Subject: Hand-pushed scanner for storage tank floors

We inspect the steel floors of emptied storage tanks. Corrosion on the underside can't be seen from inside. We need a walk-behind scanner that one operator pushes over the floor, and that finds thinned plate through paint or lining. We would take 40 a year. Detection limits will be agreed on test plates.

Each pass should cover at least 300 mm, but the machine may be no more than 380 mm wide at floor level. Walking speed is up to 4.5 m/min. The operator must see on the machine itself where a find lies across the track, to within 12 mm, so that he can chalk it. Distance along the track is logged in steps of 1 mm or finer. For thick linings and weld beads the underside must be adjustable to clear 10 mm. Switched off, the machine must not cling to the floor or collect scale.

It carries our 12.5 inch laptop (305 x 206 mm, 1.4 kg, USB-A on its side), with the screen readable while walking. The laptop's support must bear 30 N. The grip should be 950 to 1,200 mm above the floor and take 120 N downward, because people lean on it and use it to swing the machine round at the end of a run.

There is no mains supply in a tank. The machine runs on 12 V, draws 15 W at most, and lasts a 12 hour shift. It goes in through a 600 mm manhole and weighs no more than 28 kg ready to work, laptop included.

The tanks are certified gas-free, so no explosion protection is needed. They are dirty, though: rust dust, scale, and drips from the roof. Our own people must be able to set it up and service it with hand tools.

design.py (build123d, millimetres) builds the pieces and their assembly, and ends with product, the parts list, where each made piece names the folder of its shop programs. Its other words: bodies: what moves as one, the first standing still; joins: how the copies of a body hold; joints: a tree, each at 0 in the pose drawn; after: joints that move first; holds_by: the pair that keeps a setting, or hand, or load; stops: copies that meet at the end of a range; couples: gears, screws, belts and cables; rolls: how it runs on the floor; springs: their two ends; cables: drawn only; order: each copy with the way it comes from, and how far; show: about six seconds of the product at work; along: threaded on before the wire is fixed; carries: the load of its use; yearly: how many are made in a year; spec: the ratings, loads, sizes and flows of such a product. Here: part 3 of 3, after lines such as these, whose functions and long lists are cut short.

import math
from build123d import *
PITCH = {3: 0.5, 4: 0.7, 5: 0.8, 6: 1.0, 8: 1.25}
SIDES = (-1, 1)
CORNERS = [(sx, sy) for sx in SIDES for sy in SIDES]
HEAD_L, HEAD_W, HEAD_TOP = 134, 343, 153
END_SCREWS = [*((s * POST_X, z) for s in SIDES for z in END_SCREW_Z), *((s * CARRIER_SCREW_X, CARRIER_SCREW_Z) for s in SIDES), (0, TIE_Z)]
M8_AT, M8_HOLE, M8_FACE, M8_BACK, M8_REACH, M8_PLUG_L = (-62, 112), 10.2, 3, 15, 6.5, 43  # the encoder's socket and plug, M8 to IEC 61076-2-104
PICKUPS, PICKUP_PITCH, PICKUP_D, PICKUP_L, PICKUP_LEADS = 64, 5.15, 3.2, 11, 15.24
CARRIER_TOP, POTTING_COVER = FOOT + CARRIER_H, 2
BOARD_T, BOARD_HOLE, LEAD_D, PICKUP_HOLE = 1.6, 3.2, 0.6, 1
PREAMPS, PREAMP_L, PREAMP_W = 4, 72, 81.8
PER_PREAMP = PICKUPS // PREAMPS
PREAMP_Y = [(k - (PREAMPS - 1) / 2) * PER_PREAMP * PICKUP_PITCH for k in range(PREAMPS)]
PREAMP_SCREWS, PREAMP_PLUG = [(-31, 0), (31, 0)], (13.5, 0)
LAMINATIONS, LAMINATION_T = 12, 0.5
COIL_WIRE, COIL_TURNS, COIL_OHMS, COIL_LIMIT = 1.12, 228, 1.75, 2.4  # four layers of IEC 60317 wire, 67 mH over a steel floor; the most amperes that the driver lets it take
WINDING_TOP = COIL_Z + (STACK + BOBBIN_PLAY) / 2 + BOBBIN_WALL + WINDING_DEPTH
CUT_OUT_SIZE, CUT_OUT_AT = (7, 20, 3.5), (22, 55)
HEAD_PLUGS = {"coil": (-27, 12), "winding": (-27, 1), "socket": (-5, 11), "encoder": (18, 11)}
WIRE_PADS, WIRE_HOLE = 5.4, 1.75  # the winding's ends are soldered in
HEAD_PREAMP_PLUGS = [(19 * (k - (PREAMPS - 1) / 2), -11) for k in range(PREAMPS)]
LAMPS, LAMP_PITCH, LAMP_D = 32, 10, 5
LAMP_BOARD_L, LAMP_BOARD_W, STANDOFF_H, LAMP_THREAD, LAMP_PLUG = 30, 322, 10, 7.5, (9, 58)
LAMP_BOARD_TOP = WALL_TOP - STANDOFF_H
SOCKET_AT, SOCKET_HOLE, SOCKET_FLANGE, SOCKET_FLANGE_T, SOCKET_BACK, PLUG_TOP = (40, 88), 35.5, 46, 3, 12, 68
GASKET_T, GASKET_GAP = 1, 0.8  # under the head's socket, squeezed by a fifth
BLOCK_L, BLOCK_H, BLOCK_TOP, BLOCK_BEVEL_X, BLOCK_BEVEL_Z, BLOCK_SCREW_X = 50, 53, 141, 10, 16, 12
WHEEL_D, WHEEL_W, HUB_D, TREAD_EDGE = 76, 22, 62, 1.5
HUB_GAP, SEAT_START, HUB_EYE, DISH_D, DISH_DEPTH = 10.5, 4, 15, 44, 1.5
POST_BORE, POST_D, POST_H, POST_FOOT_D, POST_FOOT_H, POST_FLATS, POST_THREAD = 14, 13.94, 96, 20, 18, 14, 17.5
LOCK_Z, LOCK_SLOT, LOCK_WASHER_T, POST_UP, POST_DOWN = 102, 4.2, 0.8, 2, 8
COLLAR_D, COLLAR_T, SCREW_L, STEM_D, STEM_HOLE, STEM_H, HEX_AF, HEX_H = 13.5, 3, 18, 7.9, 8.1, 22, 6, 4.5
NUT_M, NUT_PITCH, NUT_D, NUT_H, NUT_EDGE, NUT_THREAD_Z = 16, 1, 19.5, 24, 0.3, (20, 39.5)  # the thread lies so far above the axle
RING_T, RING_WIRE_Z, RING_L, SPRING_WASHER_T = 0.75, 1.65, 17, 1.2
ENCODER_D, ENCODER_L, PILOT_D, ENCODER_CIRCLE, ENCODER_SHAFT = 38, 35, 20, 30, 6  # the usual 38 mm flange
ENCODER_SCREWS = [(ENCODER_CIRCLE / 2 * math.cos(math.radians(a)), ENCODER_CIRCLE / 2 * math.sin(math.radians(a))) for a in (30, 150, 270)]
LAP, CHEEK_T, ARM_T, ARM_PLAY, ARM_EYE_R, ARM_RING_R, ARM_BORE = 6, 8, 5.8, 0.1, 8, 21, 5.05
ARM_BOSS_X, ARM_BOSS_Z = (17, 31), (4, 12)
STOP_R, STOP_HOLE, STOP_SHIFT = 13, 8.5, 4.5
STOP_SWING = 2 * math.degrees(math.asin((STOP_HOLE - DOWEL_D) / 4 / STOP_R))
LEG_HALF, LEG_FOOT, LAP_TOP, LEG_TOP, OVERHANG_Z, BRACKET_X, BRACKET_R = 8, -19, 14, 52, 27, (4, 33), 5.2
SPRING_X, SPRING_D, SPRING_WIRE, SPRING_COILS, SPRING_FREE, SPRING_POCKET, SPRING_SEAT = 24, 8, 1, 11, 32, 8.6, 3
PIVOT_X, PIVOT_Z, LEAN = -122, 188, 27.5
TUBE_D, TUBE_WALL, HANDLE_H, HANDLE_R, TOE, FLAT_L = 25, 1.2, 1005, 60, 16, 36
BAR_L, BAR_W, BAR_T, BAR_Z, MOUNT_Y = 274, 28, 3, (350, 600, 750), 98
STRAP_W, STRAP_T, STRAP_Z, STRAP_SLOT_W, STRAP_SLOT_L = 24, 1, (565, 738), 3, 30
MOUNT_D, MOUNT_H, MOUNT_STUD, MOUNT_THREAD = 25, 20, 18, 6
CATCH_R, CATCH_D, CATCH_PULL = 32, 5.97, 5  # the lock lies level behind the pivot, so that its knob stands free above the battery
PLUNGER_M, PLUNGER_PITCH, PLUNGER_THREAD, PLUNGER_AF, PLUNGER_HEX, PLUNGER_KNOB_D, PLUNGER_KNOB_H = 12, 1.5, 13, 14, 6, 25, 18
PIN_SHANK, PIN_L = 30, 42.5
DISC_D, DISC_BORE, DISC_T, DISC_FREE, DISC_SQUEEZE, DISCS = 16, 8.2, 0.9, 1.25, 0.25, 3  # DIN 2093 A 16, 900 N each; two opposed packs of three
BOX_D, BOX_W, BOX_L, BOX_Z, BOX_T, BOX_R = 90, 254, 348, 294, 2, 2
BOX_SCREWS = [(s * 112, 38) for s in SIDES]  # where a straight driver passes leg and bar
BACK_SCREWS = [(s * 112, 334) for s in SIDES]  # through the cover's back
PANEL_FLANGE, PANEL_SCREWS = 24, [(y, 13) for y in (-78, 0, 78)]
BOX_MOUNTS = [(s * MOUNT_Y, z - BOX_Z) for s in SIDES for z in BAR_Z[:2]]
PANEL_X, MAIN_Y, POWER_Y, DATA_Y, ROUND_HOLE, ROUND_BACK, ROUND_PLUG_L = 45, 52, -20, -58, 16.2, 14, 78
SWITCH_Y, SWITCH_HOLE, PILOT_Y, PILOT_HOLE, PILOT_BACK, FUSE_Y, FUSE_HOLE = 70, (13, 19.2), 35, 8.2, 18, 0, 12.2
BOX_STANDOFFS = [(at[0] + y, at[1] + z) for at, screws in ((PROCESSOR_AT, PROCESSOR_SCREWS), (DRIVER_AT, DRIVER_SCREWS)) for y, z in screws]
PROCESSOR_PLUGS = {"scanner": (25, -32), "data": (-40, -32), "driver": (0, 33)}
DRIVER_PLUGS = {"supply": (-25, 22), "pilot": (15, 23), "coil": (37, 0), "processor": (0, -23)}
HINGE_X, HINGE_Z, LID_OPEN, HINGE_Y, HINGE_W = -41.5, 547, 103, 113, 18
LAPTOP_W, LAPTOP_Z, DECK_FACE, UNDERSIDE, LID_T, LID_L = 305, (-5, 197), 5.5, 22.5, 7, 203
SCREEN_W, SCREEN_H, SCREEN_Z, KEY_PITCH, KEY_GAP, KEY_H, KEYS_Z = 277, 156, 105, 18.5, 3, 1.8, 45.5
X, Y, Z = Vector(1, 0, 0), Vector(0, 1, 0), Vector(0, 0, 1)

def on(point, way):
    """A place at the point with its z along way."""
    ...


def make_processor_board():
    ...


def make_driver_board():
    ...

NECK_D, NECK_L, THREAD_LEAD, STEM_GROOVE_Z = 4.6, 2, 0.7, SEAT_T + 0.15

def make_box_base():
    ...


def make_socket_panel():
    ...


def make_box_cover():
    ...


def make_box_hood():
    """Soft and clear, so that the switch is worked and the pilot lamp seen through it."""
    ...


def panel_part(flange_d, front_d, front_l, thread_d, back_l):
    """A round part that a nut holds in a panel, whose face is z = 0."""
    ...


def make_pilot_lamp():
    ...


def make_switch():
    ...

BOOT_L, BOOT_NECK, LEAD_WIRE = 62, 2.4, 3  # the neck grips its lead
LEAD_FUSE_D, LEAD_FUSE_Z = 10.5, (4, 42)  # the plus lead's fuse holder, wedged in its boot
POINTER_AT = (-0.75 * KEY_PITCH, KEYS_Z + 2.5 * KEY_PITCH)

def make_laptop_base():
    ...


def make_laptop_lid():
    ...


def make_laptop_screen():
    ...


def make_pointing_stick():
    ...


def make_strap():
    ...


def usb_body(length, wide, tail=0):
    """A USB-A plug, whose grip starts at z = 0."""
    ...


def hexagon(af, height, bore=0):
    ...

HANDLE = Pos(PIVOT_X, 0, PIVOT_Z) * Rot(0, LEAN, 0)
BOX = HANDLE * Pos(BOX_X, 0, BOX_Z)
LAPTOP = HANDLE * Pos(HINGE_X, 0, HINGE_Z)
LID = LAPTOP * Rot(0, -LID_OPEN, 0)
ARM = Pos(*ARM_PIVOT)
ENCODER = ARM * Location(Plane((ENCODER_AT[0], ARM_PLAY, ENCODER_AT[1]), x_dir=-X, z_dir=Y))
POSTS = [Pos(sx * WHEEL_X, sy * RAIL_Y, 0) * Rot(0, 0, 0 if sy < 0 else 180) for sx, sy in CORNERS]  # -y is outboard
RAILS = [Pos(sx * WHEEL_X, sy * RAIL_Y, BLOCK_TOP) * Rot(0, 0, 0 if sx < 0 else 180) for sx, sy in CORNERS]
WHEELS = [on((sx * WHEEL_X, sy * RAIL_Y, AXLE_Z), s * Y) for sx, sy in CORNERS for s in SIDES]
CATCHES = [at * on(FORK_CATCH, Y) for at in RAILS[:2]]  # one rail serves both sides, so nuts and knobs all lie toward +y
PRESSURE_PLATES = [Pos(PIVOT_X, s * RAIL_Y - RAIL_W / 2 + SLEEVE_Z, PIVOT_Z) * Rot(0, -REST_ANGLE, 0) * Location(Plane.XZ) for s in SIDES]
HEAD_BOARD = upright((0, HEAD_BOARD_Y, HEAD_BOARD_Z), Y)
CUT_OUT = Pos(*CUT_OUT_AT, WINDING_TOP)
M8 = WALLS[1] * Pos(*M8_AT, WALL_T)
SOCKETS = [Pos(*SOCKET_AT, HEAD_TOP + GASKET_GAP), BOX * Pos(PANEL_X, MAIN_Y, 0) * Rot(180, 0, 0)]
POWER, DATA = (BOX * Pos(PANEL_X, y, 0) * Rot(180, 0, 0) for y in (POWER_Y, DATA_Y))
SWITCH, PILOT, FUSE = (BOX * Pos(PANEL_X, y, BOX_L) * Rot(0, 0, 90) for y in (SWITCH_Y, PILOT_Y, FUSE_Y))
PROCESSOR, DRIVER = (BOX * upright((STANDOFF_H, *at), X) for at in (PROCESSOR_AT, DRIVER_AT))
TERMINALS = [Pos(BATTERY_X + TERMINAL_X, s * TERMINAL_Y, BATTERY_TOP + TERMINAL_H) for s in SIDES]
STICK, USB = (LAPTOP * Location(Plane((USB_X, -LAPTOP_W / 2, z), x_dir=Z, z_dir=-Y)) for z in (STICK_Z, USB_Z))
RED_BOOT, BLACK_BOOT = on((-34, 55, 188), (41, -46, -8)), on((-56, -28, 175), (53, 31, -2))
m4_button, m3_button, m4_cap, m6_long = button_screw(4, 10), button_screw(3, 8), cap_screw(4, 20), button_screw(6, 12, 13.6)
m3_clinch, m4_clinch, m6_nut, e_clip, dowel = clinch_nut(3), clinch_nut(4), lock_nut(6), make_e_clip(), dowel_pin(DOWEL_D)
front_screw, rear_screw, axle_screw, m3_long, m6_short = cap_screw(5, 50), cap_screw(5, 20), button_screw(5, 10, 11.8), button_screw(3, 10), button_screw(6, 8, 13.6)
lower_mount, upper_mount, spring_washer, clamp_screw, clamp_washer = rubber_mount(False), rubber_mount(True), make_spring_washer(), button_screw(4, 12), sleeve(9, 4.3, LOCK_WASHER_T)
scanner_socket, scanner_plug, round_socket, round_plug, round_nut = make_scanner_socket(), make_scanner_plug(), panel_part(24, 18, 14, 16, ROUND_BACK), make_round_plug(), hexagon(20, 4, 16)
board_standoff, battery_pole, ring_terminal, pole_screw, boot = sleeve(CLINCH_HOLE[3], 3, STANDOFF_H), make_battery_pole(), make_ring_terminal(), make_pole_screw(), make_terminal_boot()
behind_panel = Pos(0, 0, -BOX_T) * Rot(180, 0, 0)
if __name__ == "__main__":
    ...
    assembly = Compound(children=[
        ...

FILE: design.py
        *[HANDLE * on((TUBE_D / 2, s * MOUNT_Y, BAR_Z[0]), -X) * m6_short for s in SIDES],  # Mount screw
        *[BOX * on((-MOUNT_H, y, z), X) * lower_mount for y, z in BOX_MOUNTS[::2]],  # Lower mount
        *[BOX * on((-MOUNT_H, y, z), X) * upper_mount for y, z in BOX_MOUNTS[1::2]],  # Upper mount
        *[BOX * on((BOX_T, y, z), X) * m6_nut for y, z in BOX_MOUNTS],  # Mount nut
        BOX * make_box_base(),  # Box base-1
        BOX * make_socket_panel(),  # Socket panel-1
        *[BOX * on((2 * BOX_T, y, z), X) * m3_clinch for y, z in PANEL_SCREWS],  # Panel nut
        *[BOX * on((0, y, z), -X) * m3_button for y, z in PANEL_SCREWS],  # Panel screw
        BOX * make_box_cover(),  # Box cover-1
        *[BOX * on((2 * BOX_T, y, z), X) * m3_clinch for y, z in BOX_SCREWS],  # Box nut
        *[BOX * on((0, y, z), -X) * m3_button for y, z in BOX_SCREWS],  # Box screw
        *[BOX * on((BOX_D - 2 * BOX_T, y, z), -X) * m3_clinch for y, z in BACK_SCREWS],  # Back nut
        *[BOX * on((BOX_D, y, z), X) * m3_button for y, z in BACK_SCREWS],  # Back screw
        BOX * make_box_hood(),  # Box hood-1
        *[BOX * on((0, y, z), X) * board_standoff for y, z in BOX_STANDOFFS],  # Board standoff
        PROCESSOR * make_processor_board(),  # Processor board-1
        DRIVER * make_driver_board(),  # Driver board-1
        *[BOX * on((STANDOFF_H + BOARD_T, y, z), X) * m3_button for y, z in BOX_STANDOFFS],  # Board screw
        POWER * round_socket,  # Power socket-1
        POWER * behind_panel * round_nut,  # Power socket nut-1
        POWER * round_plug,  # Power plug-1
        DATA * round_socket,  # Data socket-1
        DATA * behind_panel * round_nut,  # Data socket nut-1
        DATA * round_plug,  # Data plug-1
        SWITCH * make_switch(),  # Main switch-1
        PILOT * make_pilot_lamp(),  # Pilot lamp-1
        PILOT * behind_panel * hexagon(10, 2, 8),  # Pilot lamp nut-1
        FUSE * panel_part(16, 12, 11, 12, 32),  # Fuse holder-1
        FUSE * behind_panel * hexagon(15, 3, 12),  # Fuse holder nut-1
        LAPTOP * make_laptop_base(),  # Laptop base-1
        LAPTOP * on((DECK_FACE + KEY_H + 1, *POINTER_AT), -X) * make_pointing_stick(),  # Pointing stick-1
        LID * make_laptop_lid(),  # Laptop lid-1
        LID * Pos(LID_T / 2 - 2, 0, SCREEN_Z) * make_laptop_screen(),  # Laptop screen-1
        HANDLE * Pos(0, 0, STRAP_Z[0]) * make_strap(),  # Strap-1
        STICK * usb_body(38, 15),  # Licence stick-1
        USB * usb_body(20, 15, 12),  # USB plug-1
    ])


# ---- Product
def copies(name, *numbers):
    return [f"{name}-{k}" for k in numbers]


def run(name, first, last):
    return copies(name, *range(first, last + 1))


def spot(place, *point):
    return [round(v, 3) for v in (place * Pos(*point)).position]


def toward(place, *way):
    return [round(v, 5) for v in (place * Pos(*way)).position - place.position]


def made(name, material, finish, **more):
    return {name: {"folder": name.lower().replace(" ", "_"), "material": material, "finish": finish, **more}}


def bought(what, *names, **more):
    return {name: {"bought": what, **more} for name in names}


def thread(male, d, pitch, start, end, x=0, y=0):
    return {"male": male, "d": d, "pitch": pitch, "from": [x, y, start], "to": [x, y, end]}


def put(names, way=None, travel=60, **more):
    return {"put": [names] if isinstance(names, str) else names, **({"from": list(way), "travel": travel} if way is not None else {}), **more}


def group(name, *steps):
    return {"group": name, "steps": list(steps)}


def cable(d, finish, *points):
    """Points are (body, place) or (body, place, direction); where none is given, the cable runs on between its neighbours."""
    at = [Vector(*p[1]) for p in points]
    ways = [Vector(*p[2]) if len(p) > 2 else (at[min(k + 1, len(at) - 1)] - at[k]).normalized() + (at[k] - at[k - 1]).normalized() for k, p in enumerate(points)]
    return {"d": d, "finish": finish, "through": [[p[0], list(p[1]), [round(v, 4) for v in way.normalized()]] for p, way in zip(points, ways)]}


def via(body, place, *point):
    """A cable's point (x, y, z), or with its direction (x, y, z, u, v, w), in a place."""
    return (body, spot(place, *point[:3]), *([toward(place, *point[3:])] if len(point) > 3 else []))


def head(*point):
    return via("frame", Pos(), *point)


def box(*point):
    return via("handle", BOX, *point)


def leg(*point):
    return via("handle", HANDLE, *point)


PLATE, BAR, STAINLESS, BRASS = "aluminium 5052-H32", "aluminium 6061-T6", "stainless steel 303", "brass C360"
BLACK, PALE, GREY = "#26262c paint", "#d2d2c8 paint", "#a3a8ae paint"
BLACK_PLASTIC, LAPTOP_PLASTIC = "#1b1b1e plastic", "#2b2c31 plastic"

LAPTOP_NAME, ENCODER_NAME, BATTERY_NAME = "laptop 12.5 inch with friction hinges", "incremental rotary encoder 38 mm, 600 pulses, 5 V, IP65", "sealed lead-acid battery 12 V 17 Ah"
POWER_NAME, DATA_NAME = "circular panel socket M16, 2 poles, 10 A", "sealed USB panel socket M16"
PILOT_NAME, FUSE_NAME = "panel indicator lamp 8 mm, LED, 12 V DC", "panel fuse holder with fuse 5 x 20, 3 A"
ROUND_THREADS = [thread(True, 18, 1, 3, 14), thread(True, 16, 1, 0, -ROUND_BACK)]
CORNER_NAMES = [f"{end} {side}" for end in ("front", "rear") for side in ("near", "far")]
WHEEL_NAME, PLUNGER_NAME = "polyurethane wheel 76 x 22, ground true on an aluminium hub with two sealed 608 bearings", "short index plunger M12 x 1.5, pin 6, travel 5, sprung 6 to 18 N, with rest position, stainless"
SIDE_NAMES = ("near", "far")
M8_NAME, VENT_NAME = "M8 panel socket, A-coded, 4 poles, 3 A", "pressure-equalising membrane vent M12 x 1.5 with O-ring and nut, IP67"
WHEEL_NAMES = [f"{corner} wheel {k}" for corner in CORNER_NAMES for k in (1, 2)]
BACK, RISE = Vector(*toward(HANDLE, 1, 0, 0)), Vector(*toward(HANDLE, 0, 0, 1))
LID_REST = 2  # degrees more, and the lid lies on the ledge
SOCKET_Z = HEAD_TOP + GASKET_GAP - SOCKET_BACK
MAIN_CABLE, WIRE, PALE_LEAD = 10, 2, "#c9c3a8 plastic"


def in_socket(x, y, way=1):
    return head(SOCKET_AT[0] + x, SOCKET_AT[1] + y, SOCKET_Z, 0, 0, way)


def on_board(place, at, way, shift=0):
    return via("handle", place, at[0] + shift, at[1], BOARD_T, 0, 0, way)


def on_head_board(at, way, shift=0, z=BOARD_T):
    return via("frame", HEAD_BOARD, at[0] + shift, at[1], z, 0, 0, way)


def preamplifier_lead(k):
    """Plugged into its preamplifier before the poles go on; from the head board it runs down between the poles and along the boards."""
    x, y, level = -HEAD_PREAMP_PLUGS[k][0], PREAMP_Y[k], 66 - 6 * k
    down = [on_head_board(HEAD_PREAMP_PLUGS[k], 1), head(x, 148, 84, 0, 0, -1)]
    along = [head(x, 130, level, 0, -1, 0), head(x, y + 35, level, 0, -1, 0)] if k < PREAMPS - 1 else []
    return cable(4, "grey plastic", *down, *along, head(PREAMP_PLUG[0], y + PREAMP_PLUG[1], CARRIER_TOP + BOARD_T, 0, 0, -1))


def round_head_board(x, z, plug, shift=0):
    """Past the head board's edge, and in a loop back to one of its plugs."""
    end = on_head_board(HEAD_PLUGS[plug], -1, shift)
    return [head(x, 122, z, 0, 1, 0), head((x + end[1][0]) / 2, 146, z, -1, 0, 0), end]


def at_terminal(k):
    return via("frame", TERMINALS[k], RING_L, 0, RING_WIRE_Z, 1, 0, 0)


def in_boot(place, *along):
    return [via("frame", place, 0, 0, z, 0, 0, 1) for z in along]


def to_power_plug(side):
    return [head(30, -7 + 2 * side, 196), head(35, -17 + 2 * side, 255), via("handle", POWER, 0, -1.6 * side, ROUND_PLUG_L, 0, 0, -1)]


def heights(down):
    """All four posts so far down: the front ones by their nuts, the rear ones by their screws."""
    return {**{f"{name} height nut": 360 * down / NUT_PITCH for name in CORNER_NAMES[:2]}, **{f"{name} height screw": 360 * down / PITCH[6] for name in CORNER_NAMES[2:]}}


def locks(out):
    return {f"{side} lock": out for side in SIDE_NAMES}


def rail_steps(k):
    """Rail k with its dowels; a front one with the handle's stop pin too."""
    stop = [put(f"Handle stop pin-{k}", Y, 30)] if k < 3 else []
    return group(f"rail {k}", put(f"Front rail-{k}" if k < 3 else f"Rear rail-{k - 2}"), put(run("Rail dowel", 2 * k - 1, 2 * k), -Z, 20), *stop)


def post_steps(k):
    """Wheel unit k: post, block and twin wheels."""
    out, setter = CORNERS[k - 1][1] * Y, put(f"Height screw-{k - 2}", Z, 30) if k > 2 else put(f"Height nut-{k}", Z, 75)
    steps = [put(f"Wheel post-{k}"), setter, put(f"Guide dowel-{k}", -out, 20), put(f"Wheel block-{k}", Z, 90), put(run("Block dowel", 2 * k - 1, 2 * k), Z, 20),
             put(f"Post clamp washer-{k}", out, 20), put(f"Post clamp screw-{k}", out, 20), put(f"Axle-{k}", Y, 60)]
    for n, s in zip((2 * k - 1, 2 * k), SIDES):
        steps += [put(f"Wheel spacer-{n}", s * Y, 30), put([f"Hub-{n}", f"Tread-{n}", f"Wheel bearing-{n}"], s * Y, 30), put(f"Axle screw with thread lock-{n}", s * Y, 20)]
    return group(f"wheel unit {k}", *steps)


def wall_steps(k, name, *fittings):
    out = SIDES[k] * X
    return group(name.lower(), put(f"{name}-1"), *fittings, put(f"Cross bar-{k + 1}", out, 20), put(run("Cross bar screw", 4 * k + 1, 4 * k + 4), -out, 20),
                 put(run("Corner post", 2 * k + 1, 2 * k + 2), -out, 20), put(run("Wall screw", 4 * k + 1, 4 * k + 4), out, 20))


product = {
    "name": "Hand-pushed tank floor scanner with handle, electronics box and laptop",
    "yearly": 40,
    "pieces": {
        **made("Pickup carrier", "phenolic laminate", "#5a4632 plastic"), **made("Wear cover", "phenolic laminate", BLACK_PLASTIC),
        **made("Pole plate", "mild steel S235", "zinc steel"), **made("Lamination", "electrical steel M400-50A", "dark grey steel"), **made("Bobbin", "PA12", "white plastic"),
        **made("End plate", PLATE, BLACK), **made("Front wall", PLATE, BLACK), **made("Rear wall", PLATE, BLACK), **made("Top cover", PLATE, BLACK), **made("End gasket", "foam", "black rubber"),
        **made("Corner post", BAR, "aluminium"), **made("Tie rod", "phenolic laminate", "#5a4632 plastic"),  # an insulator: with the cover, a metal rod would be a shorted turn round the bridge
        **made("Lamp bar", BAR, PALE), **made("Cross bar", BAR, PALE), **made("Front rail", BAR, PALE), **made("Rear rail", BAR, PALE), **made("Wheel block", BAR, PALE),
        **made("Wheel post", STAINLESS, "stainless steel", threads=[thread(False, 6, PITCH[6], POST_H, POST_H - POST_THREAD), thread(True, NUT_M, NUT_PITCH, *NUT_THREAD_Z)]),
        **made("Height nut", BRASS, "nickel", threads=[thread(False, NUT_M, NUT_PITCH, 0, -NUT_H)]),
        **made("Height screw", STAINLESS, "stainless steel", threads=[thread(True, 6, PITCH[6], -COLLAR_T - NECK_L, -COLLAR_T - SCREW_L)]),
        **made("Axle", STAINLESS, "stainless steel"), **made("Wheel spacer", STAINLESS, "stainless steel"),
        **made("Rear deck", PLATE, PALE), **made("Cradle", PLATE, PALE), **made("Cradle bar", BAR, PALE),
        **made("Encoder bracket", BAR, "aluminium"), **made("Encoder arm", BAR, "aluminium"), **made("Arm spring", "stainless steel 304", "stainless steel"),
        **made("Handle tube", "stainless steel 304", "stainless steel"), **made("Handle bar", "stainless steel 304", "stainless steel"), **made("Lock tongue", "stainless steel 304", "stainless steel"),
        **made("Pivot pin", "stainless steel 420", "stainless steel", threads=[thread(True, 8, PITCH[8], PIN_SHANK, PIN_L)]), **made("Pressure plate", "stainless steel 304", "stainless steel"),
        **made("Pivot washer", "phenolic laminate", "#5a4632 plastic"), **made("Pivot sleeve", BRASS, "brass"),
        **made("Tray", PLATE, PALE), **made("Tray spacer", BAR, "aluminium", threads=[thread(False, 6, PITCH[6], 0, TUBE_D)]),
        **made("Box base", PLATE, GREY), **made("Socket panel", PLATE, GREY), **made("Box cover", PLATE, GREY),
        **made("Preamplifier board", "FR4", "green"), **made("Head board", "FR4", "green"), **made("Lamp board", "FR4", "green"), **made("Processor board", "FR4", "green"), **made("Driver board", "FR4", "green"),
        **made("Battery pad", "foam", "black rubber"),
        **bought("ferrite rod pickup coil 3.2 x 11, 10 mH", "Pickup coil", material="copper", finish="copper", grams=0.5),
        **bought("polyurethane joint sealant, black", "Seam sealant", material="polyurethane", finish="black rubber", grams=1.2),
        **bought(VENT_NAME, "Vent", material="PA6", finish=BLACK_PLASTIC, grams=2.5, threads=[thread(True, 12, 1.5, 0, -10)]),
        **bought(VENT_NAME, "Vent nut", material="PA6", finish=BLACK_PLASTIC, grams=0.5, threads=[thread(False, 12, 1.5, 0, 5)]),
        **bought("silicone potting compound", "Potting", material="silicone", finish="grey plastic", grams=36),
        **bought(f"enamelled copper wire {COIL_WIRE} mm, {COIL_TURNS} turns, {COIL_OHMS} ohm", "Driver coil", material="copper", finish="copper", grams=900),
        **bought("thermal cut-out for windings, opens at 90 C, 5 A", "Coil cut-out", material="PBT", finish="white plastic", grams=1),
        **bought("LED 5", "Lamp", finish="red plastic"), **bought("light pipe 5 x 12", "Light pipe", material="acrylic", finish="clear", grams=0.28),
        **bought("flange gasket for shell size 23, 1 mm", "Socket gasket", material="rubber CR", finish="black rubber", grams=1.4), **bought("TAPPING 2.9x9.5", "Head board screw"),
        **bought("ISO7380 M4x10", "Wall screw", "Cross bar screw", "Cover screw", "Rail end screw", "Deck screw", "Cradle screw", "Cradle bar screw", finish="stainless steel"),
        **bought("ISO7380 M3x8", "Preamplifier screw", "Lamp board screw", "Box screw", "Back screw", "Panel screw", "Board screw", finish="stainless steel"),
        **bought("ISO7380 M3x10", "Encoder screw", "Socket screw", finish="stainless steel"), **bought("ISO7380 M4x12", "Post clamp screw", finish="stainless steel"), **bought("ISO7089 M4", "Post clamp washer", finish="stainless steel"),
        **bought("flanged button screw ISO 7380-2 M5 x 10", "Axle screw with thread lock", material="stainless steel", finish="stainless steel", grams=2.8, threads=[thread(True, 5, 0.8, 0, -10)]),
        **bought("ISO4762 M4x20", "Pole screw", "Block screw", finish="stainless steel"), **bought("ISO4762 M3x12", "Bridge screw", finish="stainless steel"),
        **bought("ISO4762 M5x50", "Front rail screw", finish="stainless steel"), **bought("ISO4762 M5x20", "Rear rail screw", finish="stainless steel"),
        **bought("ISO10642 M4x16", "End screw", finish="stainless steel"), **bought("ISO10642 M3x10", "Wear screw", finish="stainless steel"),
        **bought("ISO4017 M5x10", "Terminal screw", finish="stainless steel"), **bought("ISO4026 M3x4", "Set screw"), **bought("ISO7040 M6", "Mount nut"), **bought("ISO7040 M8", "Pivot nut", finish="stainless steel"),
        **bought("disc spring DIN 2093 A, 16 x 8.2 x 0.9, stainless, 900 N", "Disc spring", material="stainless spring steel 301", finish="stainless steel", grams=1.05),
        **bought(PLUNGER_NAME, "Lock plunger with thread lock", material="stainless steel", finish="stainless steel", grams=13, threads=[thread(True, PLUNGER_M, PLUNGER_PITCH, 0, -PLUNGER_THREAD)]),
        **bought(PLUNGER_NAME, "Lock pin", material="hardened stainless steel pin with a PA6 knob", finish=BLACK_PLASTIC, grams=13),
        **bought("hardened dowel pin 6 m6 x 22, stainless, ISO 8734", "Handle stop pin", material="stainless steel 420, hardened", finish="stainless steel", grams=4.8),
        **bought("spring lock washer M5, DIN 127 B, 5.1 x 9.2 x 1.2", "Terminal washer", material="stainless steel", finish="stainless steel", grams=0.4),
        **bought("flanged button screw ISO 7380-2 M6 x 12", "Tray screw", "Spacer screw", material="steel", finish="blackened steel", grams=4, threads=[thread(True, 6, 1, 0, -12)]),
        **bought("flanged button screw ISO 7380-2 M6 x 8", "Mount screw", material="steel", finish="blackened steel", grams=3.3, threads=[thread(True, 6, 1, 0, -8)]),
        **bought("shoulder screw 5 x 6, M4, 12.9", "Arm pivot with thread lock", "Deck shoulder screw", material="alloy steel 12.9", finish="blackened steel", grams=3.4, threads=[thread(True, 4, 0.7, -2, -8)]),
        **bought("CLINCH M4", "Cradle nut"), **bought("CLINCH M3", "Socket nut", "Box nut", "Back nut", "Panel nut"), **bought("STANDOFF M3x10", "Board standoff", finish=GREY),
        **bought("male-female hexagon standoff M3 x 10 + 8, brass", "Lamp standoff", material="brass", finish="brass", grams=2.3, threads=[thread(True, 3, 0.5, 0, -8), thread(False, 3, 0.5, STANDOFF_H, 2.5)]),
        **bought("DIN6799 6", "Height clip", finish="stainless steel"), **bought("ISO2338 3x12", "Arm stop pin", "Bracket pin", "Rail dowel", "Block dowel"), **bought("ISO2338 4x12", "Guide dowel"),
        **bought(WHEEL_NAME, "Hub", material="aluminium", finish="aluminium", grams=165), **bought(WHEEL_NAME, "Tread", material="polyurethane", finish="#a07c50 plastic", grams=39),
        **bought(WHEEL_NAME, "Wheel bearing", material="bearing steel", finish="steel", grams=8),
        **bought(M8_NAME, "Encoder socket", material="brass, nickel plated", finish="nickel", grams=6.3, threads=[thread(True, 10, 0.75, 0, -12), thread(False, 8, 1, M8_FACE, -4)]),
        **bought(M8_NAME, "Encoder socket nut", material="brass, nickel plated", finish="nickel", grams=1, threads=[thread(False, 10, 0.75, 0, 2.5)]),
        **bought("M8 cable plug, A-coded, 4 poles, 3 A, with gland", "Encoder plug", material="PA6", finish=BLACK_PLASTIC, grams=6, threads=[thread(True, 8, 1, 0, M8_REACH)]),
        **bought("rubber mount 25 x 20, M6 x 18 stud and tapped hole 6 deep", "Lower mount", material="rubber", finish="black rubber", grams=28.5,
                 threads=[thread(False, 6, 1, 0, MOUNT_THREAD), thread(True, 6, 1, MOUNT_H, MOUNT_H + MOUNT_STUD)]),
        **bought("rubber mount 25 x 20, two M6 x 18 studs", "Upper mount", material="rubber", finish="black rubber", grams=32,
                 threads=[thread(True, 6, 1, 0, -MOUNT_STUD), thread(True, 6, 1, MOUNT_H, MOUNT_H + MOUNT_STUD)]),
        **bought(ENCODER_NAME, "Encoder", material="aluminium", finish="dark grey paint", grams=100, threads=[thread(False, 3, 0.5, 0, -7, x, y) for x, y in ENCODER_SCREWS]),
        **bought(ENCODER_NAME, "Encoder shaft", material="stainless steel", finish="stainless steel", grams=9),
        **bought("measuring wheel 200 mm, bore 6, polyurethane tread", "Measuring wheel", material="plastic", finish=BLACK_PLASTIC, grams=35,
                 threads=[{"male": False, "d": 3, "pitch": 0.5, "from": [0, 7, 10.5], "to": [0, 3, 10.5]}]),
        **bought("fluted clamping knob 40, M6 x 16 stud", "Knob", material="bakelite", finish=BLACK_PLASTIC, grams=24, threads=[thread(True, 6, 1, 0, -16)]),
        **bought(BATTERY_NAME, "Battery", material="ABS", finish="#33353d plastic", grams=5100),
        **bought(BATTERY_NAME, "Battery pole", material="copper", finish="copper", grams=12, threads=[thread(False, 5, 0.8, 0, -12)]),
        **bought("hook-and-loop cinch strap 25 x 700 mm, with buckle", "Battery strap", material="fabric", finish="#2a2a2c fabric", grams=14),
        **bought("crimp ring terminal M5, 1.5 mm2", "Ring terminal", material="copper, tinned", finish="tin", grams=0.6),
        **bought("inline fuse holder with fuse 5 x 20, 5 A", "Battery fuse holder", material="PA6", finish=BLACK_PLASTIC, grams=5),
        **bought("terminal boot 20 x 62, red", "Plus boot", material="rubber", finish="#d8203c plastic", grams=6),
        **bought("terminal boot 20 x 62, black", "Minus boot", material="rubber", finish="black rubber", grams=6),
        **bought("circular plastic connector, size 23, 37 poles, 5 A, flanged socket", "Scanner socket", material="PA6-GF30", finish=BLACK_PLASTIC, grams=38, threads=[thread(True, 36, 1.5, SOCKET_FLANGE_T, 20)]),
        **bought("circular plastic connector, size 23, 37 poles, 5 A, cable plug with clamp", "Scanner plug", material="PA6-GF30", finish=BLACK_PLASTIC, grams=60, threads=[thread(False, 36, 1.5, 6, 20)]),
        **bought(POWER_NAME, "Power socket", material="PA6-GF30", finish=BLACK_PLASTIC, grams=10, threads=ROUND_THREADS),
        **bought(POWER_NAME, "Power socket nut", material="PA6-GF30", finish=BLACK_PLASTIC, grams=1, threads=[thread(False, 16, 1, 0, 4)]),
        **bought("circular cable plug, 2 poles, 10 A, with clamp", "Power plug", material="PA6-GF30", finish=BLACK_PLASTIC, grams=18, threads=[thread(False, 18, 1, 5, 14)]),
        **bought(DATA_NAME, "Data socket", material="PA6-GF30", finish=BLACK_PLASTIC, grams=10, threads=ROUND_THREADS),
        **bought(DATA_NAME, "Data socket nut", material="PA6-GF30", finish=BLACK_PLASTIC, grams=1, threads=[thread(False, 16, 1, 0, 4)]),
        **bought("sealed USB cable plug with screwed ring", "Data plug", material="PA6-GF30", finish=BLACK_PLASTIC, grams=18, threads=[thread(False, 18, 1, 5, 14)]),
        **bought("SWITCH rocker", "Main switch", finish=BLACK_PLASTIC),
        **bought("hood of clear soft PVC sheet 1 mm, welded to size", "Box hood", material="PVC", finish="clear", grams=64),
        **bought(PILOT_NAME, "Pilot lamp", material="brass, nickel plated", finish="nickel", grams=4.2, threads=[thread(True, 8, 0.75, 0, -16)]),
        **bought(PILOT_NAME, "Pilot lamp nut", material="brass, nickel plated", finish="nickel", grams=0.6, threads=[thread(False, 8, 0.75, 0, 2)]),
        **bought(FUSE_NAME, "Fuse holder", material="bakelite", finish=BLACK_PLASTIC, grams=7, threads=[thread(True, 12, 1, 0, -12)]),
        **bought(FUSE_NAME, "Fuse holder nut", material="PA6", finish=BLACK_PLASTIC, grams=1, threads=[thread(False, 12, 1, 0, 3)]),
        **bought(LAPTOP_NAME, "Laptop base", material="PC-ABS", finish=LAPTOP_PLASTIC, grams=1050), **bought(LAPTOP_NAME, "Laptop lid", material="PC-ABS", finish=LAPTOP_PLASTIC, grams=200),
        **bought(LAPTOP_NAME, "Laptop screen", material="glass", finish="#55587e plastic", grams=170), **bought(LAPTOP_NAME, "Pointing stick", material="rubber", finish="red plastic", grams=0.2),
        **bought("hook-and-loop strap 25 mm", "Strap", material="fabric", finish="#2a2a2c fabric", grams=12),
        **bought("USB licence stick", "Licence stick", material="ABS", finish=LAPTOP_PLASTIC, grams=6),
        **bought("USB-A plug, moulded on its lead", "USB plug", material="PVC", finish="#77736c plastic", grams=8),
    },
    "bodies": {
        "frame": ["Pickup carrier-1"],  # with all that no other body names; the two boots hang on the battery's leads and slide along them
        **{f"{name} post": [f"Wheel post-{k}", f"Post clamp screw-{k}", f"Post clamp washer-{k}", f"Axle-{k}", *run("Wheel spacer", 2 * k - 1, 2 * k), *run("Axle screw with thread lock", 2 * k - 1, 2 * k),
                            *run("Wheel bearing", 2 * k - 1, 2 * k), f"Guide dowel-{k}"] for k, name in enumerate(CORNER_NAMES, 1)},
        **{f"{name} nut": [f"Height nut-{k}"] for k, name in enumerate(CORNER_NAMES[:2], 1)},
        **{f"{name} screw": [f"Height screw-{k}", f"Height clip-{k}"] for k, name in enumerate(CORNER_NAMES[2:], 1)},
        **{f"{side} lock": [f"Lock pin-{k}"] for k, side in enumerate(SIDE_NAMES, 1)},
        **{name: [f"Hub-{k}", f"Tread-{k}"] for k, name in enumerate(WHEEL_NAMES, 1)},
        "encoder arm": ["Encoder arm-1", "Encoder-1", *run("Encoder screw", 1, 3)],
        "measuring wheel": ["Measuring wheel-1", "Encoder shaft-1", "Set screw-1"],
        "handle": ["Handle tube-1", *run("Handle bar", 1, 3), *run("Lock tongue", 1, 2), "Tray-1", *run("Tray spacer", 1, 4), *run("Tray screw", 1, 4), *run("Spacer screw", 1, 2), *run("Mount screw", 1, 2),
                   *run("Lower mount", 1, 2), *run("Upper mount", 1, 2), *run("Mount nut", 1, 4), "Box base-1", "Box cover-1", "Box hood-1", *run("Box nut", 1, 2), *run("Box screw", 1, 2), *run("Board standoff", 1, 8),
                   *run("Back nut", 1, 2), *run("Back screw", 1, 2), "Socket panel-1", *run("Panel nut", 1, 3), *run("Panel screw", 1, 3),
                   *run("Board screw", 1, 8), "Processor board-1", "Driver board-1", "Scanner socket-2", "Scanner plug-2", *run("Socket screw", 5, 8), *run("Socket nut", 5, 8),
                   "Power socket-1", "Power socket nut-1", "Power plug-1", "Data socket-1", "Data socket nut-1", "Data plug-1", "Main switch-1", "Pilot lamp-1", "Pilot lamp nut-1",
                   "Fuse holder-1", "Fuse holder nut-1", "Laptop base-1", "Pointing stick-1", "Strap-1", "Licence stick-1", "USB plug-1"],
        "lid": ["Laptop lid-1", "Laptop screen-1"],
    },
    "joins": [
        *([f"Pickup coil-{k + 1}", f"Preamplifier board-{k // PER_PREAMP + 1}", "solder"] for k in range(PICKUPS)),
        *([name, "Lamp board-1", "solder"] for name in run("Lamp", 1, LAMPS)),
        *([name, "Lamp bar-1", "glue"] for name in run("Light pipe", 1, LAMPS)), ["Lamp bar-1", "Top cover-1", "glue"],  # clear silicone shuts drips out of the head
        *([f"End gasket-{k}", f"End plate-{k}", "glue"] for k in (1, 2)),
        *([f"Seam sealant-{k + 1}", name, "glue"] for k in range(4) for name in (("Front wall-1", "Rear wall-1")[k % 2], ("Wear cover-1", "Top cover-1")[k // 2])),
        # What passes through the housing is set wet in the same sealant, which a key still breaks; the screws of cradle and socket take it on their threads
        *([f"{screw}-{k + 1}", ("Front wall-1", "Rear wall-1")[k // 4], "glue"] for screw in ("Wall screw", "Cross bar screw") for k in range(8)),
        *([f"End screw-{k + 1}", f"End plate-{k // len(END_SCREWS) + 1}", "glue"] for k in range(2 * len(END_SCREWS))),
        *([name, "Wear cover-1", "glue"] for name in run("Wear screw", 1, 8)),
        *([name, "Top cover-1", "glue"] for name in run("Cover screw", 1, 4) + run("Rail end screw", 1, 4) + run("Rail dowel", 1, 8)),
        ["Coil cut-out-1", "Driver coil-1", "glue"],
        ["Driver coil-1", "Bobbin-1", "linked"], ["Bobbin-1", f"Lamination-{LAMINATIONS}", "glue"],  # the wound bridge is dipped in varnish and baked
        *([name, "Front wall-1", "press"] for name in run("Cradle nut", 1, 4)), *([name, "Top cover-1", "press"] for name in run("Socket nut", 1, 4)),
        *([name, "Socket panel-1", "press"] for name in run("Socket nut", 5, 8) + run("Panel nut", 1, 3)),
        *([name, "Box base-1", "press"] for name in run("Board standoff", 1, 8) + run("Back nut", 1, 2)), *([name, "Box cover-1", "press"] for name in run("Box nut", 1, 2)),
        *([f"Rail dowel-{2 * k + n}", rail, "press"] for k, rail in enumerate(run("Front rail", 1, 2) + run("Rear rail", 1, 2)) for n in (1, 2)),
        *([f"Block dowel-{k}", f"Wheel block-{(k + 1) // 2}", "press"] for k in range(1, 9)), *([f"Guide dowel-{k}", f"Wheel post-{k}", "press"] for k in range(1, 5)),
        ["Arm stop pin-1", "Encoder bracket-1", "press"], ["Bracket pin-1", "Encoder bracket-1", "press"], *([f"Handle stop pin-{k}", f"Front rail-{k}", "press"] for k in (1, 2)),
        *([name, "Handle tube-1", "weld"] for name in run("Handle bar", 1, 3) + run("Lock tongue", 1, 2)),  # TIG; each tongue along its front and top edges, clear of the washers, in a jig that sets both notches in line
        ["Main switch-1", "Box base-1", "snap"], ["Box hood-1", "Box cover-1", "snap"], ["Battery-1", "Cradle-1", "rests"], ["Battery fuse holder-1", "Plus boot-1", "press"],
        ["Battery pad-1", "Cradle-1", "glue"], ["Battery strap-1", "Battery-1", "tie"], ["Battery strap-1", "Cradle-1", "tie"],  # the pad by its own adhesive; the strap is drawn tight between the two bars
        ["Strap-1", "Laptop base-1", "tie"], ["Strap-1", "Handle tube-1", "tie"],  # drawn tight and closed on itself by hook and loop
        ["Licence stick-1", "Laptop base-1", "press"], ["USB plug-1", "Laptop base-1", "press"],  # plugged in, and held by the sockets' own springs
    ],
    "joints": [
        *({"name": f"{name} height screw", "type": "hinge", "on": "frame", "moves": f"{name} screw", "at": spot(RAILS[k], 0, 0, 0), "axis": [0, 0, 1],
           "range": [-360 * POST_UP / PITCH[6], 360 * POST_DOWN / PITCH[6]]} for k, name in enumerate(CORNER_NAMES[2:], 2)),
        *({"name": f"{name} height nut", "type": "hinge", "on": "frame", "moves": f"{name} nut", "at": spot(POSTS[k], 0, 0, BLOCK_TOP - BLOCK_H), "axis": [0, 0, 1],
           "range": [-360 * POST_UP / NUT_PITCH, 360 * POST_DOWN / NUT_PITCH]} for k, name in enumerate(CORNER_NAMES[:2])),
        *({"name": f"{name} height", "type": "slide", "on": "frame", "moves": f"{name} post", "at": spot(POSTS[k], 0, 0, LOCK_Z), "axis": [0, 0, -1], "range": [-POST_UP, POST_DOWN],
           "holds_by": [f"Post clamp screw-{k + 1}", f"Wheel block-{k + 1}"]} for k, name in enumerate(CORNER_NAMES)),
        *({"name": name, "type": "hinge", "on": f"{CORNER_NAMES[k // 2]} post", "moves": name, "at": spot(WHEELS[k], 0, 0, HUB_GAP + WHEEL_W / 2), "axis": [0, 1, 0]} for k, name in enumerate(WHEEL_NAMES)),
        {"name": "encoder arm", "type": "hinge", "on": "frame", "moves": "encoder arm", "at": spot(ARM, 0, LAP / 2, 0), "axis": [0, 1, 0],
         "range": [STOP_SHIFT - STOP_SWING, STOP_SHIFT + STOP_SWING]},
        {"name": "measuring wheel", "type": "hinge", "on": "encoder arm", "moves": "measuring wheel", "at": spot(ENCODER, 0, 0, 0), "axis": [0, 1, 0]},
        {"name": "handle", "type": "hinge", "on": "frame", "moves": "handle", "at": [PIVOT_X, 0, PIVOT_Z], "axis": [0, 1, 0], "range": [-LEAN, 0],
         "holds_by": ["Lock pin-1", "Lock tongue-1"], "after": locks(CATCH_PULL)},
        *({"name": f"{side} lock", "type": "slide", "on": "frame", "moves": f"{side} lock", "at": spot(CATCHES[k], 0, 0, 0), "axis": [0, 1, 0], "range": [0, CATCH_PULL],
           "holds_by": [f"Lock plunger with thread lock-{k + 1}", f"Lock pin-{k + 1}"]} for k, side in enumerate(SIDE_NAMES)),
        {"name": "lid", "type": "hinge", "on": "handle", "moves": "lid", "at": spot(LAPTOP, 0, 0, 0), "axis": [0, 1, 0], "range": [-LID_REST, LID_OPEN], "holds_by": ["Laptop lid-1", "Laptop base-1"]},
    ],
    "stops": [
        *({"joint": "handle", "at": at, "between": [f"Lock tongue-{k}", f"Handle stop pin-{k}"]} for k in (1, 2) for at in (-LEAN, 0)),
        *({"joint": f"{name} height", "at": at, "between": [f"Post clamp screw-{k}", f"Wheel block-{k}"]} for k, name in enumerate(CORNER_NAMES, 1) for at in (-POST_UP, POST_DOWN)),
        *({"joint": "encoder arm", "at": STOP_SHIFT + s * STOP_SWING, "between": ["Encoder arm-1", "Arm stop pin-1"]} for s in SIDES),
        {"joint": "lid", "at": LID_OPEN, "between": ["Laptop lid-1", "Laptop base-1"]}, {"joint": "lid", "at": -LID_REST, "between": ["Laptop lid-1", "Tray-1"]},
    ],
    "couples": [
        *({"follows": f"{name} height", "drive": f"{name} height nut", "ratio": NUT_PITCH / 360, "between": [f"Wheel post-{k}", f"Height nut-{k}"]} for k, name in enumerate(CORNER_NAMES[:2], 1)),
        *({"follows": f"{name} height", "drive": f"{name} height screw", "ratio": PITCH[6] / 360, "between": [f"Wheel post-{k + 2}", f"Height screw-{k}"]} for k, name in enumerate(CORNER_NAMES[2:], 1)),
    ],
    "rolls": {"along": [-1, 0, 0], "wheels": [*([name, f"Tread-{k}"] for k, name in enumerate(WHEEL_NAMES, 1)), ["measuring wheel", "Measuring wheel-1"]]},
    "springs": [{"copy": "Arm spring-1", "from": ["encoder arm", spot(ARM, SPRING_X, 0, ARM_BOSS_Z[1] - SPRING_SEAT)], "to": ["frame", spot(ARM, SPRING_X, 0, OVERHANG_Z + SPRING_SEAT)]}],
    # 12 V, 0.65 A in the mean: battery, 5 A fuse in its lead, power plug, 3 A fuse, main switch, driver board. The pilot lamp hangs behind the board's polarity guard.
    # The board's bridge gives the driver coil 10 Hz, 2.2 A at the peak (500 ampere-turns, 12 VA), through the scanner cable, the head board and the cut-out on the winding.
    # A shunt in the coil's lead gives the controller the current's size and phase, against which it reads the pickups, and a comparator limits the bridge to 2.4 A. The controller stops when the battery is low.
    # 5 V, 0.3 A: converter on the driver board, to the processor board and through the scanner cable to the lamp board and the encoder.
    # 3.3 V, 0.06 A: regulator on the processor board, to the controller and through the scanner cable to the preamplifiers.
    # The pickups reach the controller's converters by the preamplifiers' multiplexers, the encoder its timer. The laptop has its own battery. There is no motor, brake, fan or stop button.
    "cables": [
        cable(MAIN_CABLE, "black rubber", via("frame", SOCKETS[0], 0, 0, PLUG_TOP, 0, 0, 1), head(37, 88, 258, -0.1, 0, 1), head(3, 85, 290, -1, -0.15, 0), head(-31, 77, 256, 0, -0.15, -1),
              head(2, 67, 222, 1, -0.25, 0), head(35, 57, 256, 0.1, -0.15, 1), via("handle", SOCKETS[1], 0, 0, PLUG_TOP, 0, 0, -1)),
        cable(LEAD_WIRE, PALE_LEAD, at_terminal(1), head(-52, 65, 186), *in_boot(RED_BOOT, LEAD_FUSE_Z[0])),
        cable(LEAD_WIRE, PALE_LEAD, *in_boot(RED_BOOT, LEAD_FUSE_Z[1], BOOT_L - 3), *to_power_plug(1)),
        cable(LEAD_WIRE, "black plastic", at_terminal(0), head(-68, -50, 177, 0, 1, 0), *in_boot(BLACK_BOOT, 10, BOOT_L / 2, BOOT_L - 3), *to_power_plug(-1)),
        cable(4, PALE_LEAD, via("handle", USB, 0, 0, 32, 0, 0, 1), leg(-24, -204, 627), leg(-10, -199, 642), leg(-5, -172, 640), leg(-4, -158, 600), leg(-3, -156, 520), leg(-10, -151, 485),
              leg(-26, -137, 448), leg(-26, -117, 420), leg(-12, -105, 394), leg(14, -110, 376), leg(26, -116, 350), leg(28, -112, 290), leg(126, -102, 135), leg(146, -95, 82), leg(132, -90, 56),
              leg(104, -80, 68), leg(86, -66, 120), via("handle", DATA, 0, 0, ROUND_PLUG_L, 0, 0, -1)),
        *(preamplifier_lead(k) for k in range(PREAMPS)),
        cable(4, "grey plastic", in_socket(-10, -6, -1), head(20, 70, 122, -0.9, -1, 0), head(*LAMP_PLUG, LAMP_BOARD_TOP - BOARD_T, 0, 0, 1)),
        cable(5, "grey plastic", in_socket(4, 6, -1), *round_head_board(52, 124, "socket")),
        *(cable(WIRE, "red plastic", in_socket(12 + 2 * s, -2, -1), *round_head_board(58 + 2 * s, 131 + s, "coil", 2 * s)) for s in SIDES),
        cable(WIRE, "red plastic", on_head_board(HEAD_PLUGS["winding"], -1, -WIRE_PADS / 2, 0), head(30, 105, WINDING_TOP + 3, 0, -1, 0), head(30, 94, WINDING_TOP, 0, -1, -1)),
        cable(WIRE, "red plastic", on_head_board(HEAD_PLUGS["winding"], -1, WIRE_PADS / 2, 0), via("frame", CUT_OUT, 1.5, CUT_OUT_SIZE[1] / 2, CUT_OUT_SIZE[2] / 2, 0, -1, 0)),
        cable(WIRE, "red plastic", via("frame", CUT_OUT, -1.5, CUT_OUT_SIZE[1] / 2, CUT_OUT_SIZE[2] / 2, 0, 1, 0), head(12, 90, WINDING_TOP, 0, 1, -1)),
        cable(4, "grey plastic", via("encoder arm", ENCODER, 0, ENCODER_D / 2, 8 - ENCODER_L, 0, 1, 0), head(136, -60, 93, 0, 0, 1), via("frame", M8, 0, 0, M8_FACE - M8_REACH + M8_PLUG_L, 0, 0, -1)),
        cable(3, "grey plastic", via("frame", M8, 0, 0, -M8_BACK, 0, 0, -1), head(40, -48, 120, 0, 1, 0.1), head(54, 62, 116, 0, 1, 0), *round_head_board(54, 116, "encoder")),
        cable(WIRE, "red plastic", via("handle", POWER, 0, -3, -ROUND_BACK, 0, 0, -1), box(PANEL_X, POWER_Y + 3, 270), via("handle", FUSE, 0, 0, -32, 0, 0, 1)),
        cable(WIRE, "red plastic", via("handle", FUSE, 0, -6, -24, 0, -1, 0), box(62, 20, 312), box(52, 52, 306), via("handle", SWITCH, -2.5, 0, -17.1, 0, 0, 1)),
        cable(WIRE, "red plastic", via("handle", SWITCH, 2.5, 0, -17.1, 0, 0, -1), box(42, 50, 285), box(34, -5, 266), on_board(DRIVER, DRIVER_PLUGS["supply"], -1, 2.5)),
        cable(WIRE, "black plastic", via("handle", POWER, 0, 3, -ROUND_BACK, 0, 0, -1), box(PANEL_X, POWER_Y - 6, 225), on_board(DRIVER, DRIVER_PLUGS["supply"], -1, -2.5)),
        *(cable(1.4, "yellow plastic", via("handle", PILOT, 1.5 * s, 0, -PILOT_BACK, 0, 0, -1), box(32, 20 + 1.5 * s, 272), on_board(DRIVER, DRIVER_PLUGS["pilot"], -1, 1.25 * s)) for s in SIDES),
        *(cable(WIRE, "red plastic", on_board(DRIVER, DRIVER_PLUGS["coil"], 1, 2.5 * s), box(PANEL_X, 58 + 2.5 * s, 200), via("handle", SOCKETS[1], 0, -9 - 1.5 * s, -SOCKET_BACK, 0, 0, 1)) for s in SIDES),
        cable(4, "grey plastic", on_board(DRIVER, DRIVER_PLUGS["processor"], 1), box(32, -23, 188), on_board(PROCESSOR, PROCESSOR_PLUGS["driver"], -1)),
        cable(7, "grey plastic", on_board(PROCESSOR, PROCESSOR_PLUGS["scanner"], 1), box(46, 8, 80), via("handle", SOCKETS[1], 0, 4, -SOCKET_BACK, 0, 0, 1)),
        cable(4, "grey plastic", on_board(PROCESSOR, PROCESSOR_PLUGS["data"], 1), box(PANEL_X - 3, -70, 68), via("handle", DATA, 0, 0, -ROUND_BACK, 0, 0, 1)),
    ],
    "order": [
        group("bridge", put("Bobbin-1"), *(put(name, X, 100) for name in run("Lamination", 1, LAMINATIONS)[::-1]), put("Driver coil-1", in_place="wound"), put("Coil cut-out-1", Z, 10),
              put("Head board-1", Y, 20), put(run("Head board screw", 1, 2), Y, 20)),
        wall_steps(0, "Front wall", put(run("Cradle nut", 1, 4), X, 10)), wall_steps(1, "Rear wall", put(["Encoder socket-1", "Vent-1"], X, 20), put(["Encoder socket nut-1", "Vent nut-1"], -X, 20)),
        *(group(f"{side} end", put(f"End plate-{k + 1}"), put(f"End gasket-{k + 1}", -SIDES[k] * Y, 10)) for k, side in enumerate(SIDE_NAMES)),
        group("lamps", put("Lamp board-1"), put(run("Lamp", 1, LAMPS), Z, 10)),
        *(rail_steps(k) for k in range(1, 5)),
        group("top", put("Top cover-1"), put(run("Socket nut", 1, 4), -Z, 10), put("Lamp bar-1", Z, 20), put(run("Lamp standoff", 1, 5), -Z, 20), put("@lamps", -Z, 30), put(run("Lamp board screw", 1, 5), -Z, 20),
              put(run("Light pipe", 1, LAMPS), Z, 20), put([f"@rail {k}" for k in range(1, 5)], Z, 30), put(run("Rail end screw", 1, 4), -Z, 20),
              put("Socket gasket-1", Z, 10), put("Scanner socket-1", Z, 30), put(run("Socket screw", 1, 4), Z, 20)),
        *(post_steps(k) for k in range(1, 5)),
        group("encoder arm", put("Encoder arm-1"), put(["Encoder-1", "Encoder shaft-1"], -Y, 30), put(run("Encoder screw", 1, 3), Y, 20)),
        group("encoder", put("Encoder bracket-1"), put("Arm stop pin-1", Y, 20), put("Bracket pin-1", Z, 20), put("@encoder arm", Y, 70), put("Arm pivot with thread lock-1", Y, 20),
              put("Arm spring-1", X, 30), put("Measuring wheel-1", Y, 30), put("Set screw-1", Z, 10)),
        group("box cover", put("Box cover-1"), put(run("Box nut", 1, 2), path=[list(BACK * 10), list(RISE * -50)])),
        group("socket panel", put("Socket panel-1"), put(run("Panel nut", 1, 3), path=[list(BACK * 10), list(RISE * 30)]), put(run("Socket nut", 5, 8), RISE, 40),
              put(["Scanner socket-2", "Power socket-1", "Data socket-1"], -RISE, 30), put(run("Socket screw", 5, 8), -RISE, 20), put(["Power socket nut-1", "Data socket nut-1"], RISE, 40)),

        group("box", put("Box base-1"), put(run("Back nut", 1, 2), path=[list(BACK * -10), list(RISE * -30), list(BACK * 30)]),
              put(run("Board standoff", 1, 8), -BACK, 15), put(run("Lower mount", 1, 2) + run("Upper mount", 1, 2), -BACK, 25), put(run("Mount nut", 1, 4), BACK, 25),
              put("@socket panel", BACK, 30), put(run("Panel screw", 1, 3), -BACK, 20),
              put(["Main switch-1", "Pilot lamp-1", "Fuse holder-1"], RISE, 40), put(["Pilot lamp nut-1", "Fuse holder nut-1"], -RISE, 35),
              put(["Processor board-1", "Driver board-1"], BACK, 90), put(run("Board screw", 1, 8), BACK, 20), put("@box cover", BACK, 100), put(run("Box screw", 1, 2), -BACK, 20), put("Box hood-1", RISE, 50), put(run("Back screw", 1, 2), BACK, 20)),
        group("handle", put("Handle tube-1"), put(run("Handle bar", 1, 3), BACK, 20), put(run("Lock tongue", 1, 2), -Y, 20), put("@box", BACK, 40), put(run("Mount screw", 1, 2), -BACK, 30), put(run("Tray spacer", 1, 4), -BACK, 30),
              put(run("Spacer screw", 1, 2), BACK, 20), put("Tray-1", -BACK, 30), put(run("Tray screw", 1, 4), -BACK, 20)),
        # The pickups lie on the floors of their slots; a comb holds their leads upright while the potting sets, and the boards are then soldered on from above
        put("Pickup carrier-1"), put(run("Pickup coil", 1, PICKUPS), Z, 20), put("Potting-1", in_place="poured"), put(run("Preamplifier board", 1, PREAMPS), Z, 20), put(run("Preamplifier screw", 1, 8), Z, 20),
        *(step for k, s in enumerate(SIDES) for step in (put(f"Pole plate-{k + 1}", s * X, 20), put(run("Pole screw", 3 * k + 1, 3 * k + 3), s * X, 30))),
        put("@bridge", Z, 30), put(run("Bridge screw", 1, 6), Z, 20),
        put("Wear cover-1", -Z, 20), put(run("Wear screw", 5, 8), -Z, 20), put(run("Seam sealant", 1, 2), in_place="poured"),
        put("@front wall", Z, 150), put("@rear wall", Z, 150), put(run("Wear screw", 1, 4), -Z, 20), put(run("Seam sealant", 3, 4), in_place="poured"),
        put("@top", Z, 40), put(run("Cover screw", 1, 4), Z, 20), put(run("Front rail screw", 1, 2) + run("Rear rail screw", 1, 2), Z, 70),
        # Once the sealant has cured, it is trimmed flush at the tube's ends
        put("@near end", -Y, 20), put(run("End screw", 1, 6), -Y, 20), put("Tie rod-1", Y, 340), put("End screw-7", -Y, 20),
        put("@far end", Y, 20), put(run("End screw", 8, 14), Y, 20),  # once all leads are plugged into the head board through this opening
        put([f"@wheel unit {k}" for k in range(1, 5)], -Z, 170), put(run("Block screw", 1, 8), Z, 70), put(run("Height clip", 1, 2), X, 40),
        put("Rear deck-1", X, 70), put(run("Deck screw", 1, 2), Y, 20), put(run("Deck shoulder screw", 1, 2), -Y, 20), put("@encoder", path=[[0, 0, -5], [90, 0, 0]]), put("Knob-1", Z, 30), put("Encoder plug-1", X, 20),
        put("Cradle-1", -X, 110), put(run("Cradle screw", 1, 4), -X, 20), put("Battery pad-1", -X, 20), put(run("Cradle bar", 1, 2), -X, 30), put(run("Cradle bar screw", 1, 2), -Y, 20), put(run("Cradle bar screw", 3, 4), Y, 20),
        put(run("Pressure plate", 1, 2), toward(PRESSURE_PLATES[0], 0, 1, 0), 50), put("@handle", Z, 60, turn={"at": [PIVOT_X, 0, PIVOT_Z], "axis": [0, 1, 0], "angle": -LEAN / 2}),
        put(run("Pivot washer", 1, 4), -X, 40), put(run("Pivot pin", 1, 2), -Y, 50),
        put(run("Pivot sleeve", 1, 2), Y, 30), *(put(copies("Disc spring", k, k + 2 * DISCS), Y, 20) for k in range(1, 2 * DISCS + 1)), put(run("Pivot nut", 1, 2), Y, 20),
        *(put([f"Lock plunger with thread lock-{k}", f"Lock pin-{k}"], Y, 25) for k in (1, 2)),
        group("fuse", put("Plus boot-1"), put("Battery fuse holder-1", toward(RED_BOOT, 0, 0, -1), 45)),
        put(["Battery-1", *run("Battery pole", 1, 2)], Z, 200), put("Battery strap-1", in_place="threaded"),
        put(run("Ring terminal", 1, 2), Z, 20), put(run("Terminal washer", 1, 2), Z, 20), put(run("Terminal screw", 1, 2), Z, 20),
        put(["@fuse", "Minus boot-1"], Z, 30),  # with their leads
        put(["Laptop base-1", "Pointing stick-1", "Laptop lid-1", "Laptop screen-1"], -BACK, 130), put("Strap-1", in_place="threaded"), put(["Licence stick-1", "USB plug-1"], -Y, 30),
        put("Scanner plug-1", Z, 25), put(["Scanner plug-2", "Power plug-1", "Data plug-1"], -RISE, 25),
    ],
    "show": [{"move": heights(-1), "seconds": 0.4}, {"move": heights(0), "seconds": 0.4},
             {"move": {"roll": 400}, "seconds": 1.8, "steady": True}, {"light": True, "seconds": 0.5}, {"move": {"roll": 0}, "seconds": 1.3, "steady": True},
             {"move": locks(CATCH_PULL), "seconds": 0.2}, {"move": {"lid": LID_OPEN, "handle": -LEAN}, "seconds": 0.9}, {"move": locks(0), "seconds": 0.2},
             {"move": locks(CATCH_PULL), "seconds": 0.2}, {"move": {"lid": 0, "handle": 0}, "seconds": 0.9}, {"move": locks(0), "seconds": 0.2}],
    "carries": [{"on": ["Tray-1"], "newtons": 30}],
    "spec": {"grams": 23000, "volts": 12, "watts": 15, "run_hours": 12, "loads": [{"on": "Handle tube-1", "newtons": 120, "way": [0, 0, -1], "at": spot(HANDLE, 0, 0, HANDLE_H)}]},
}
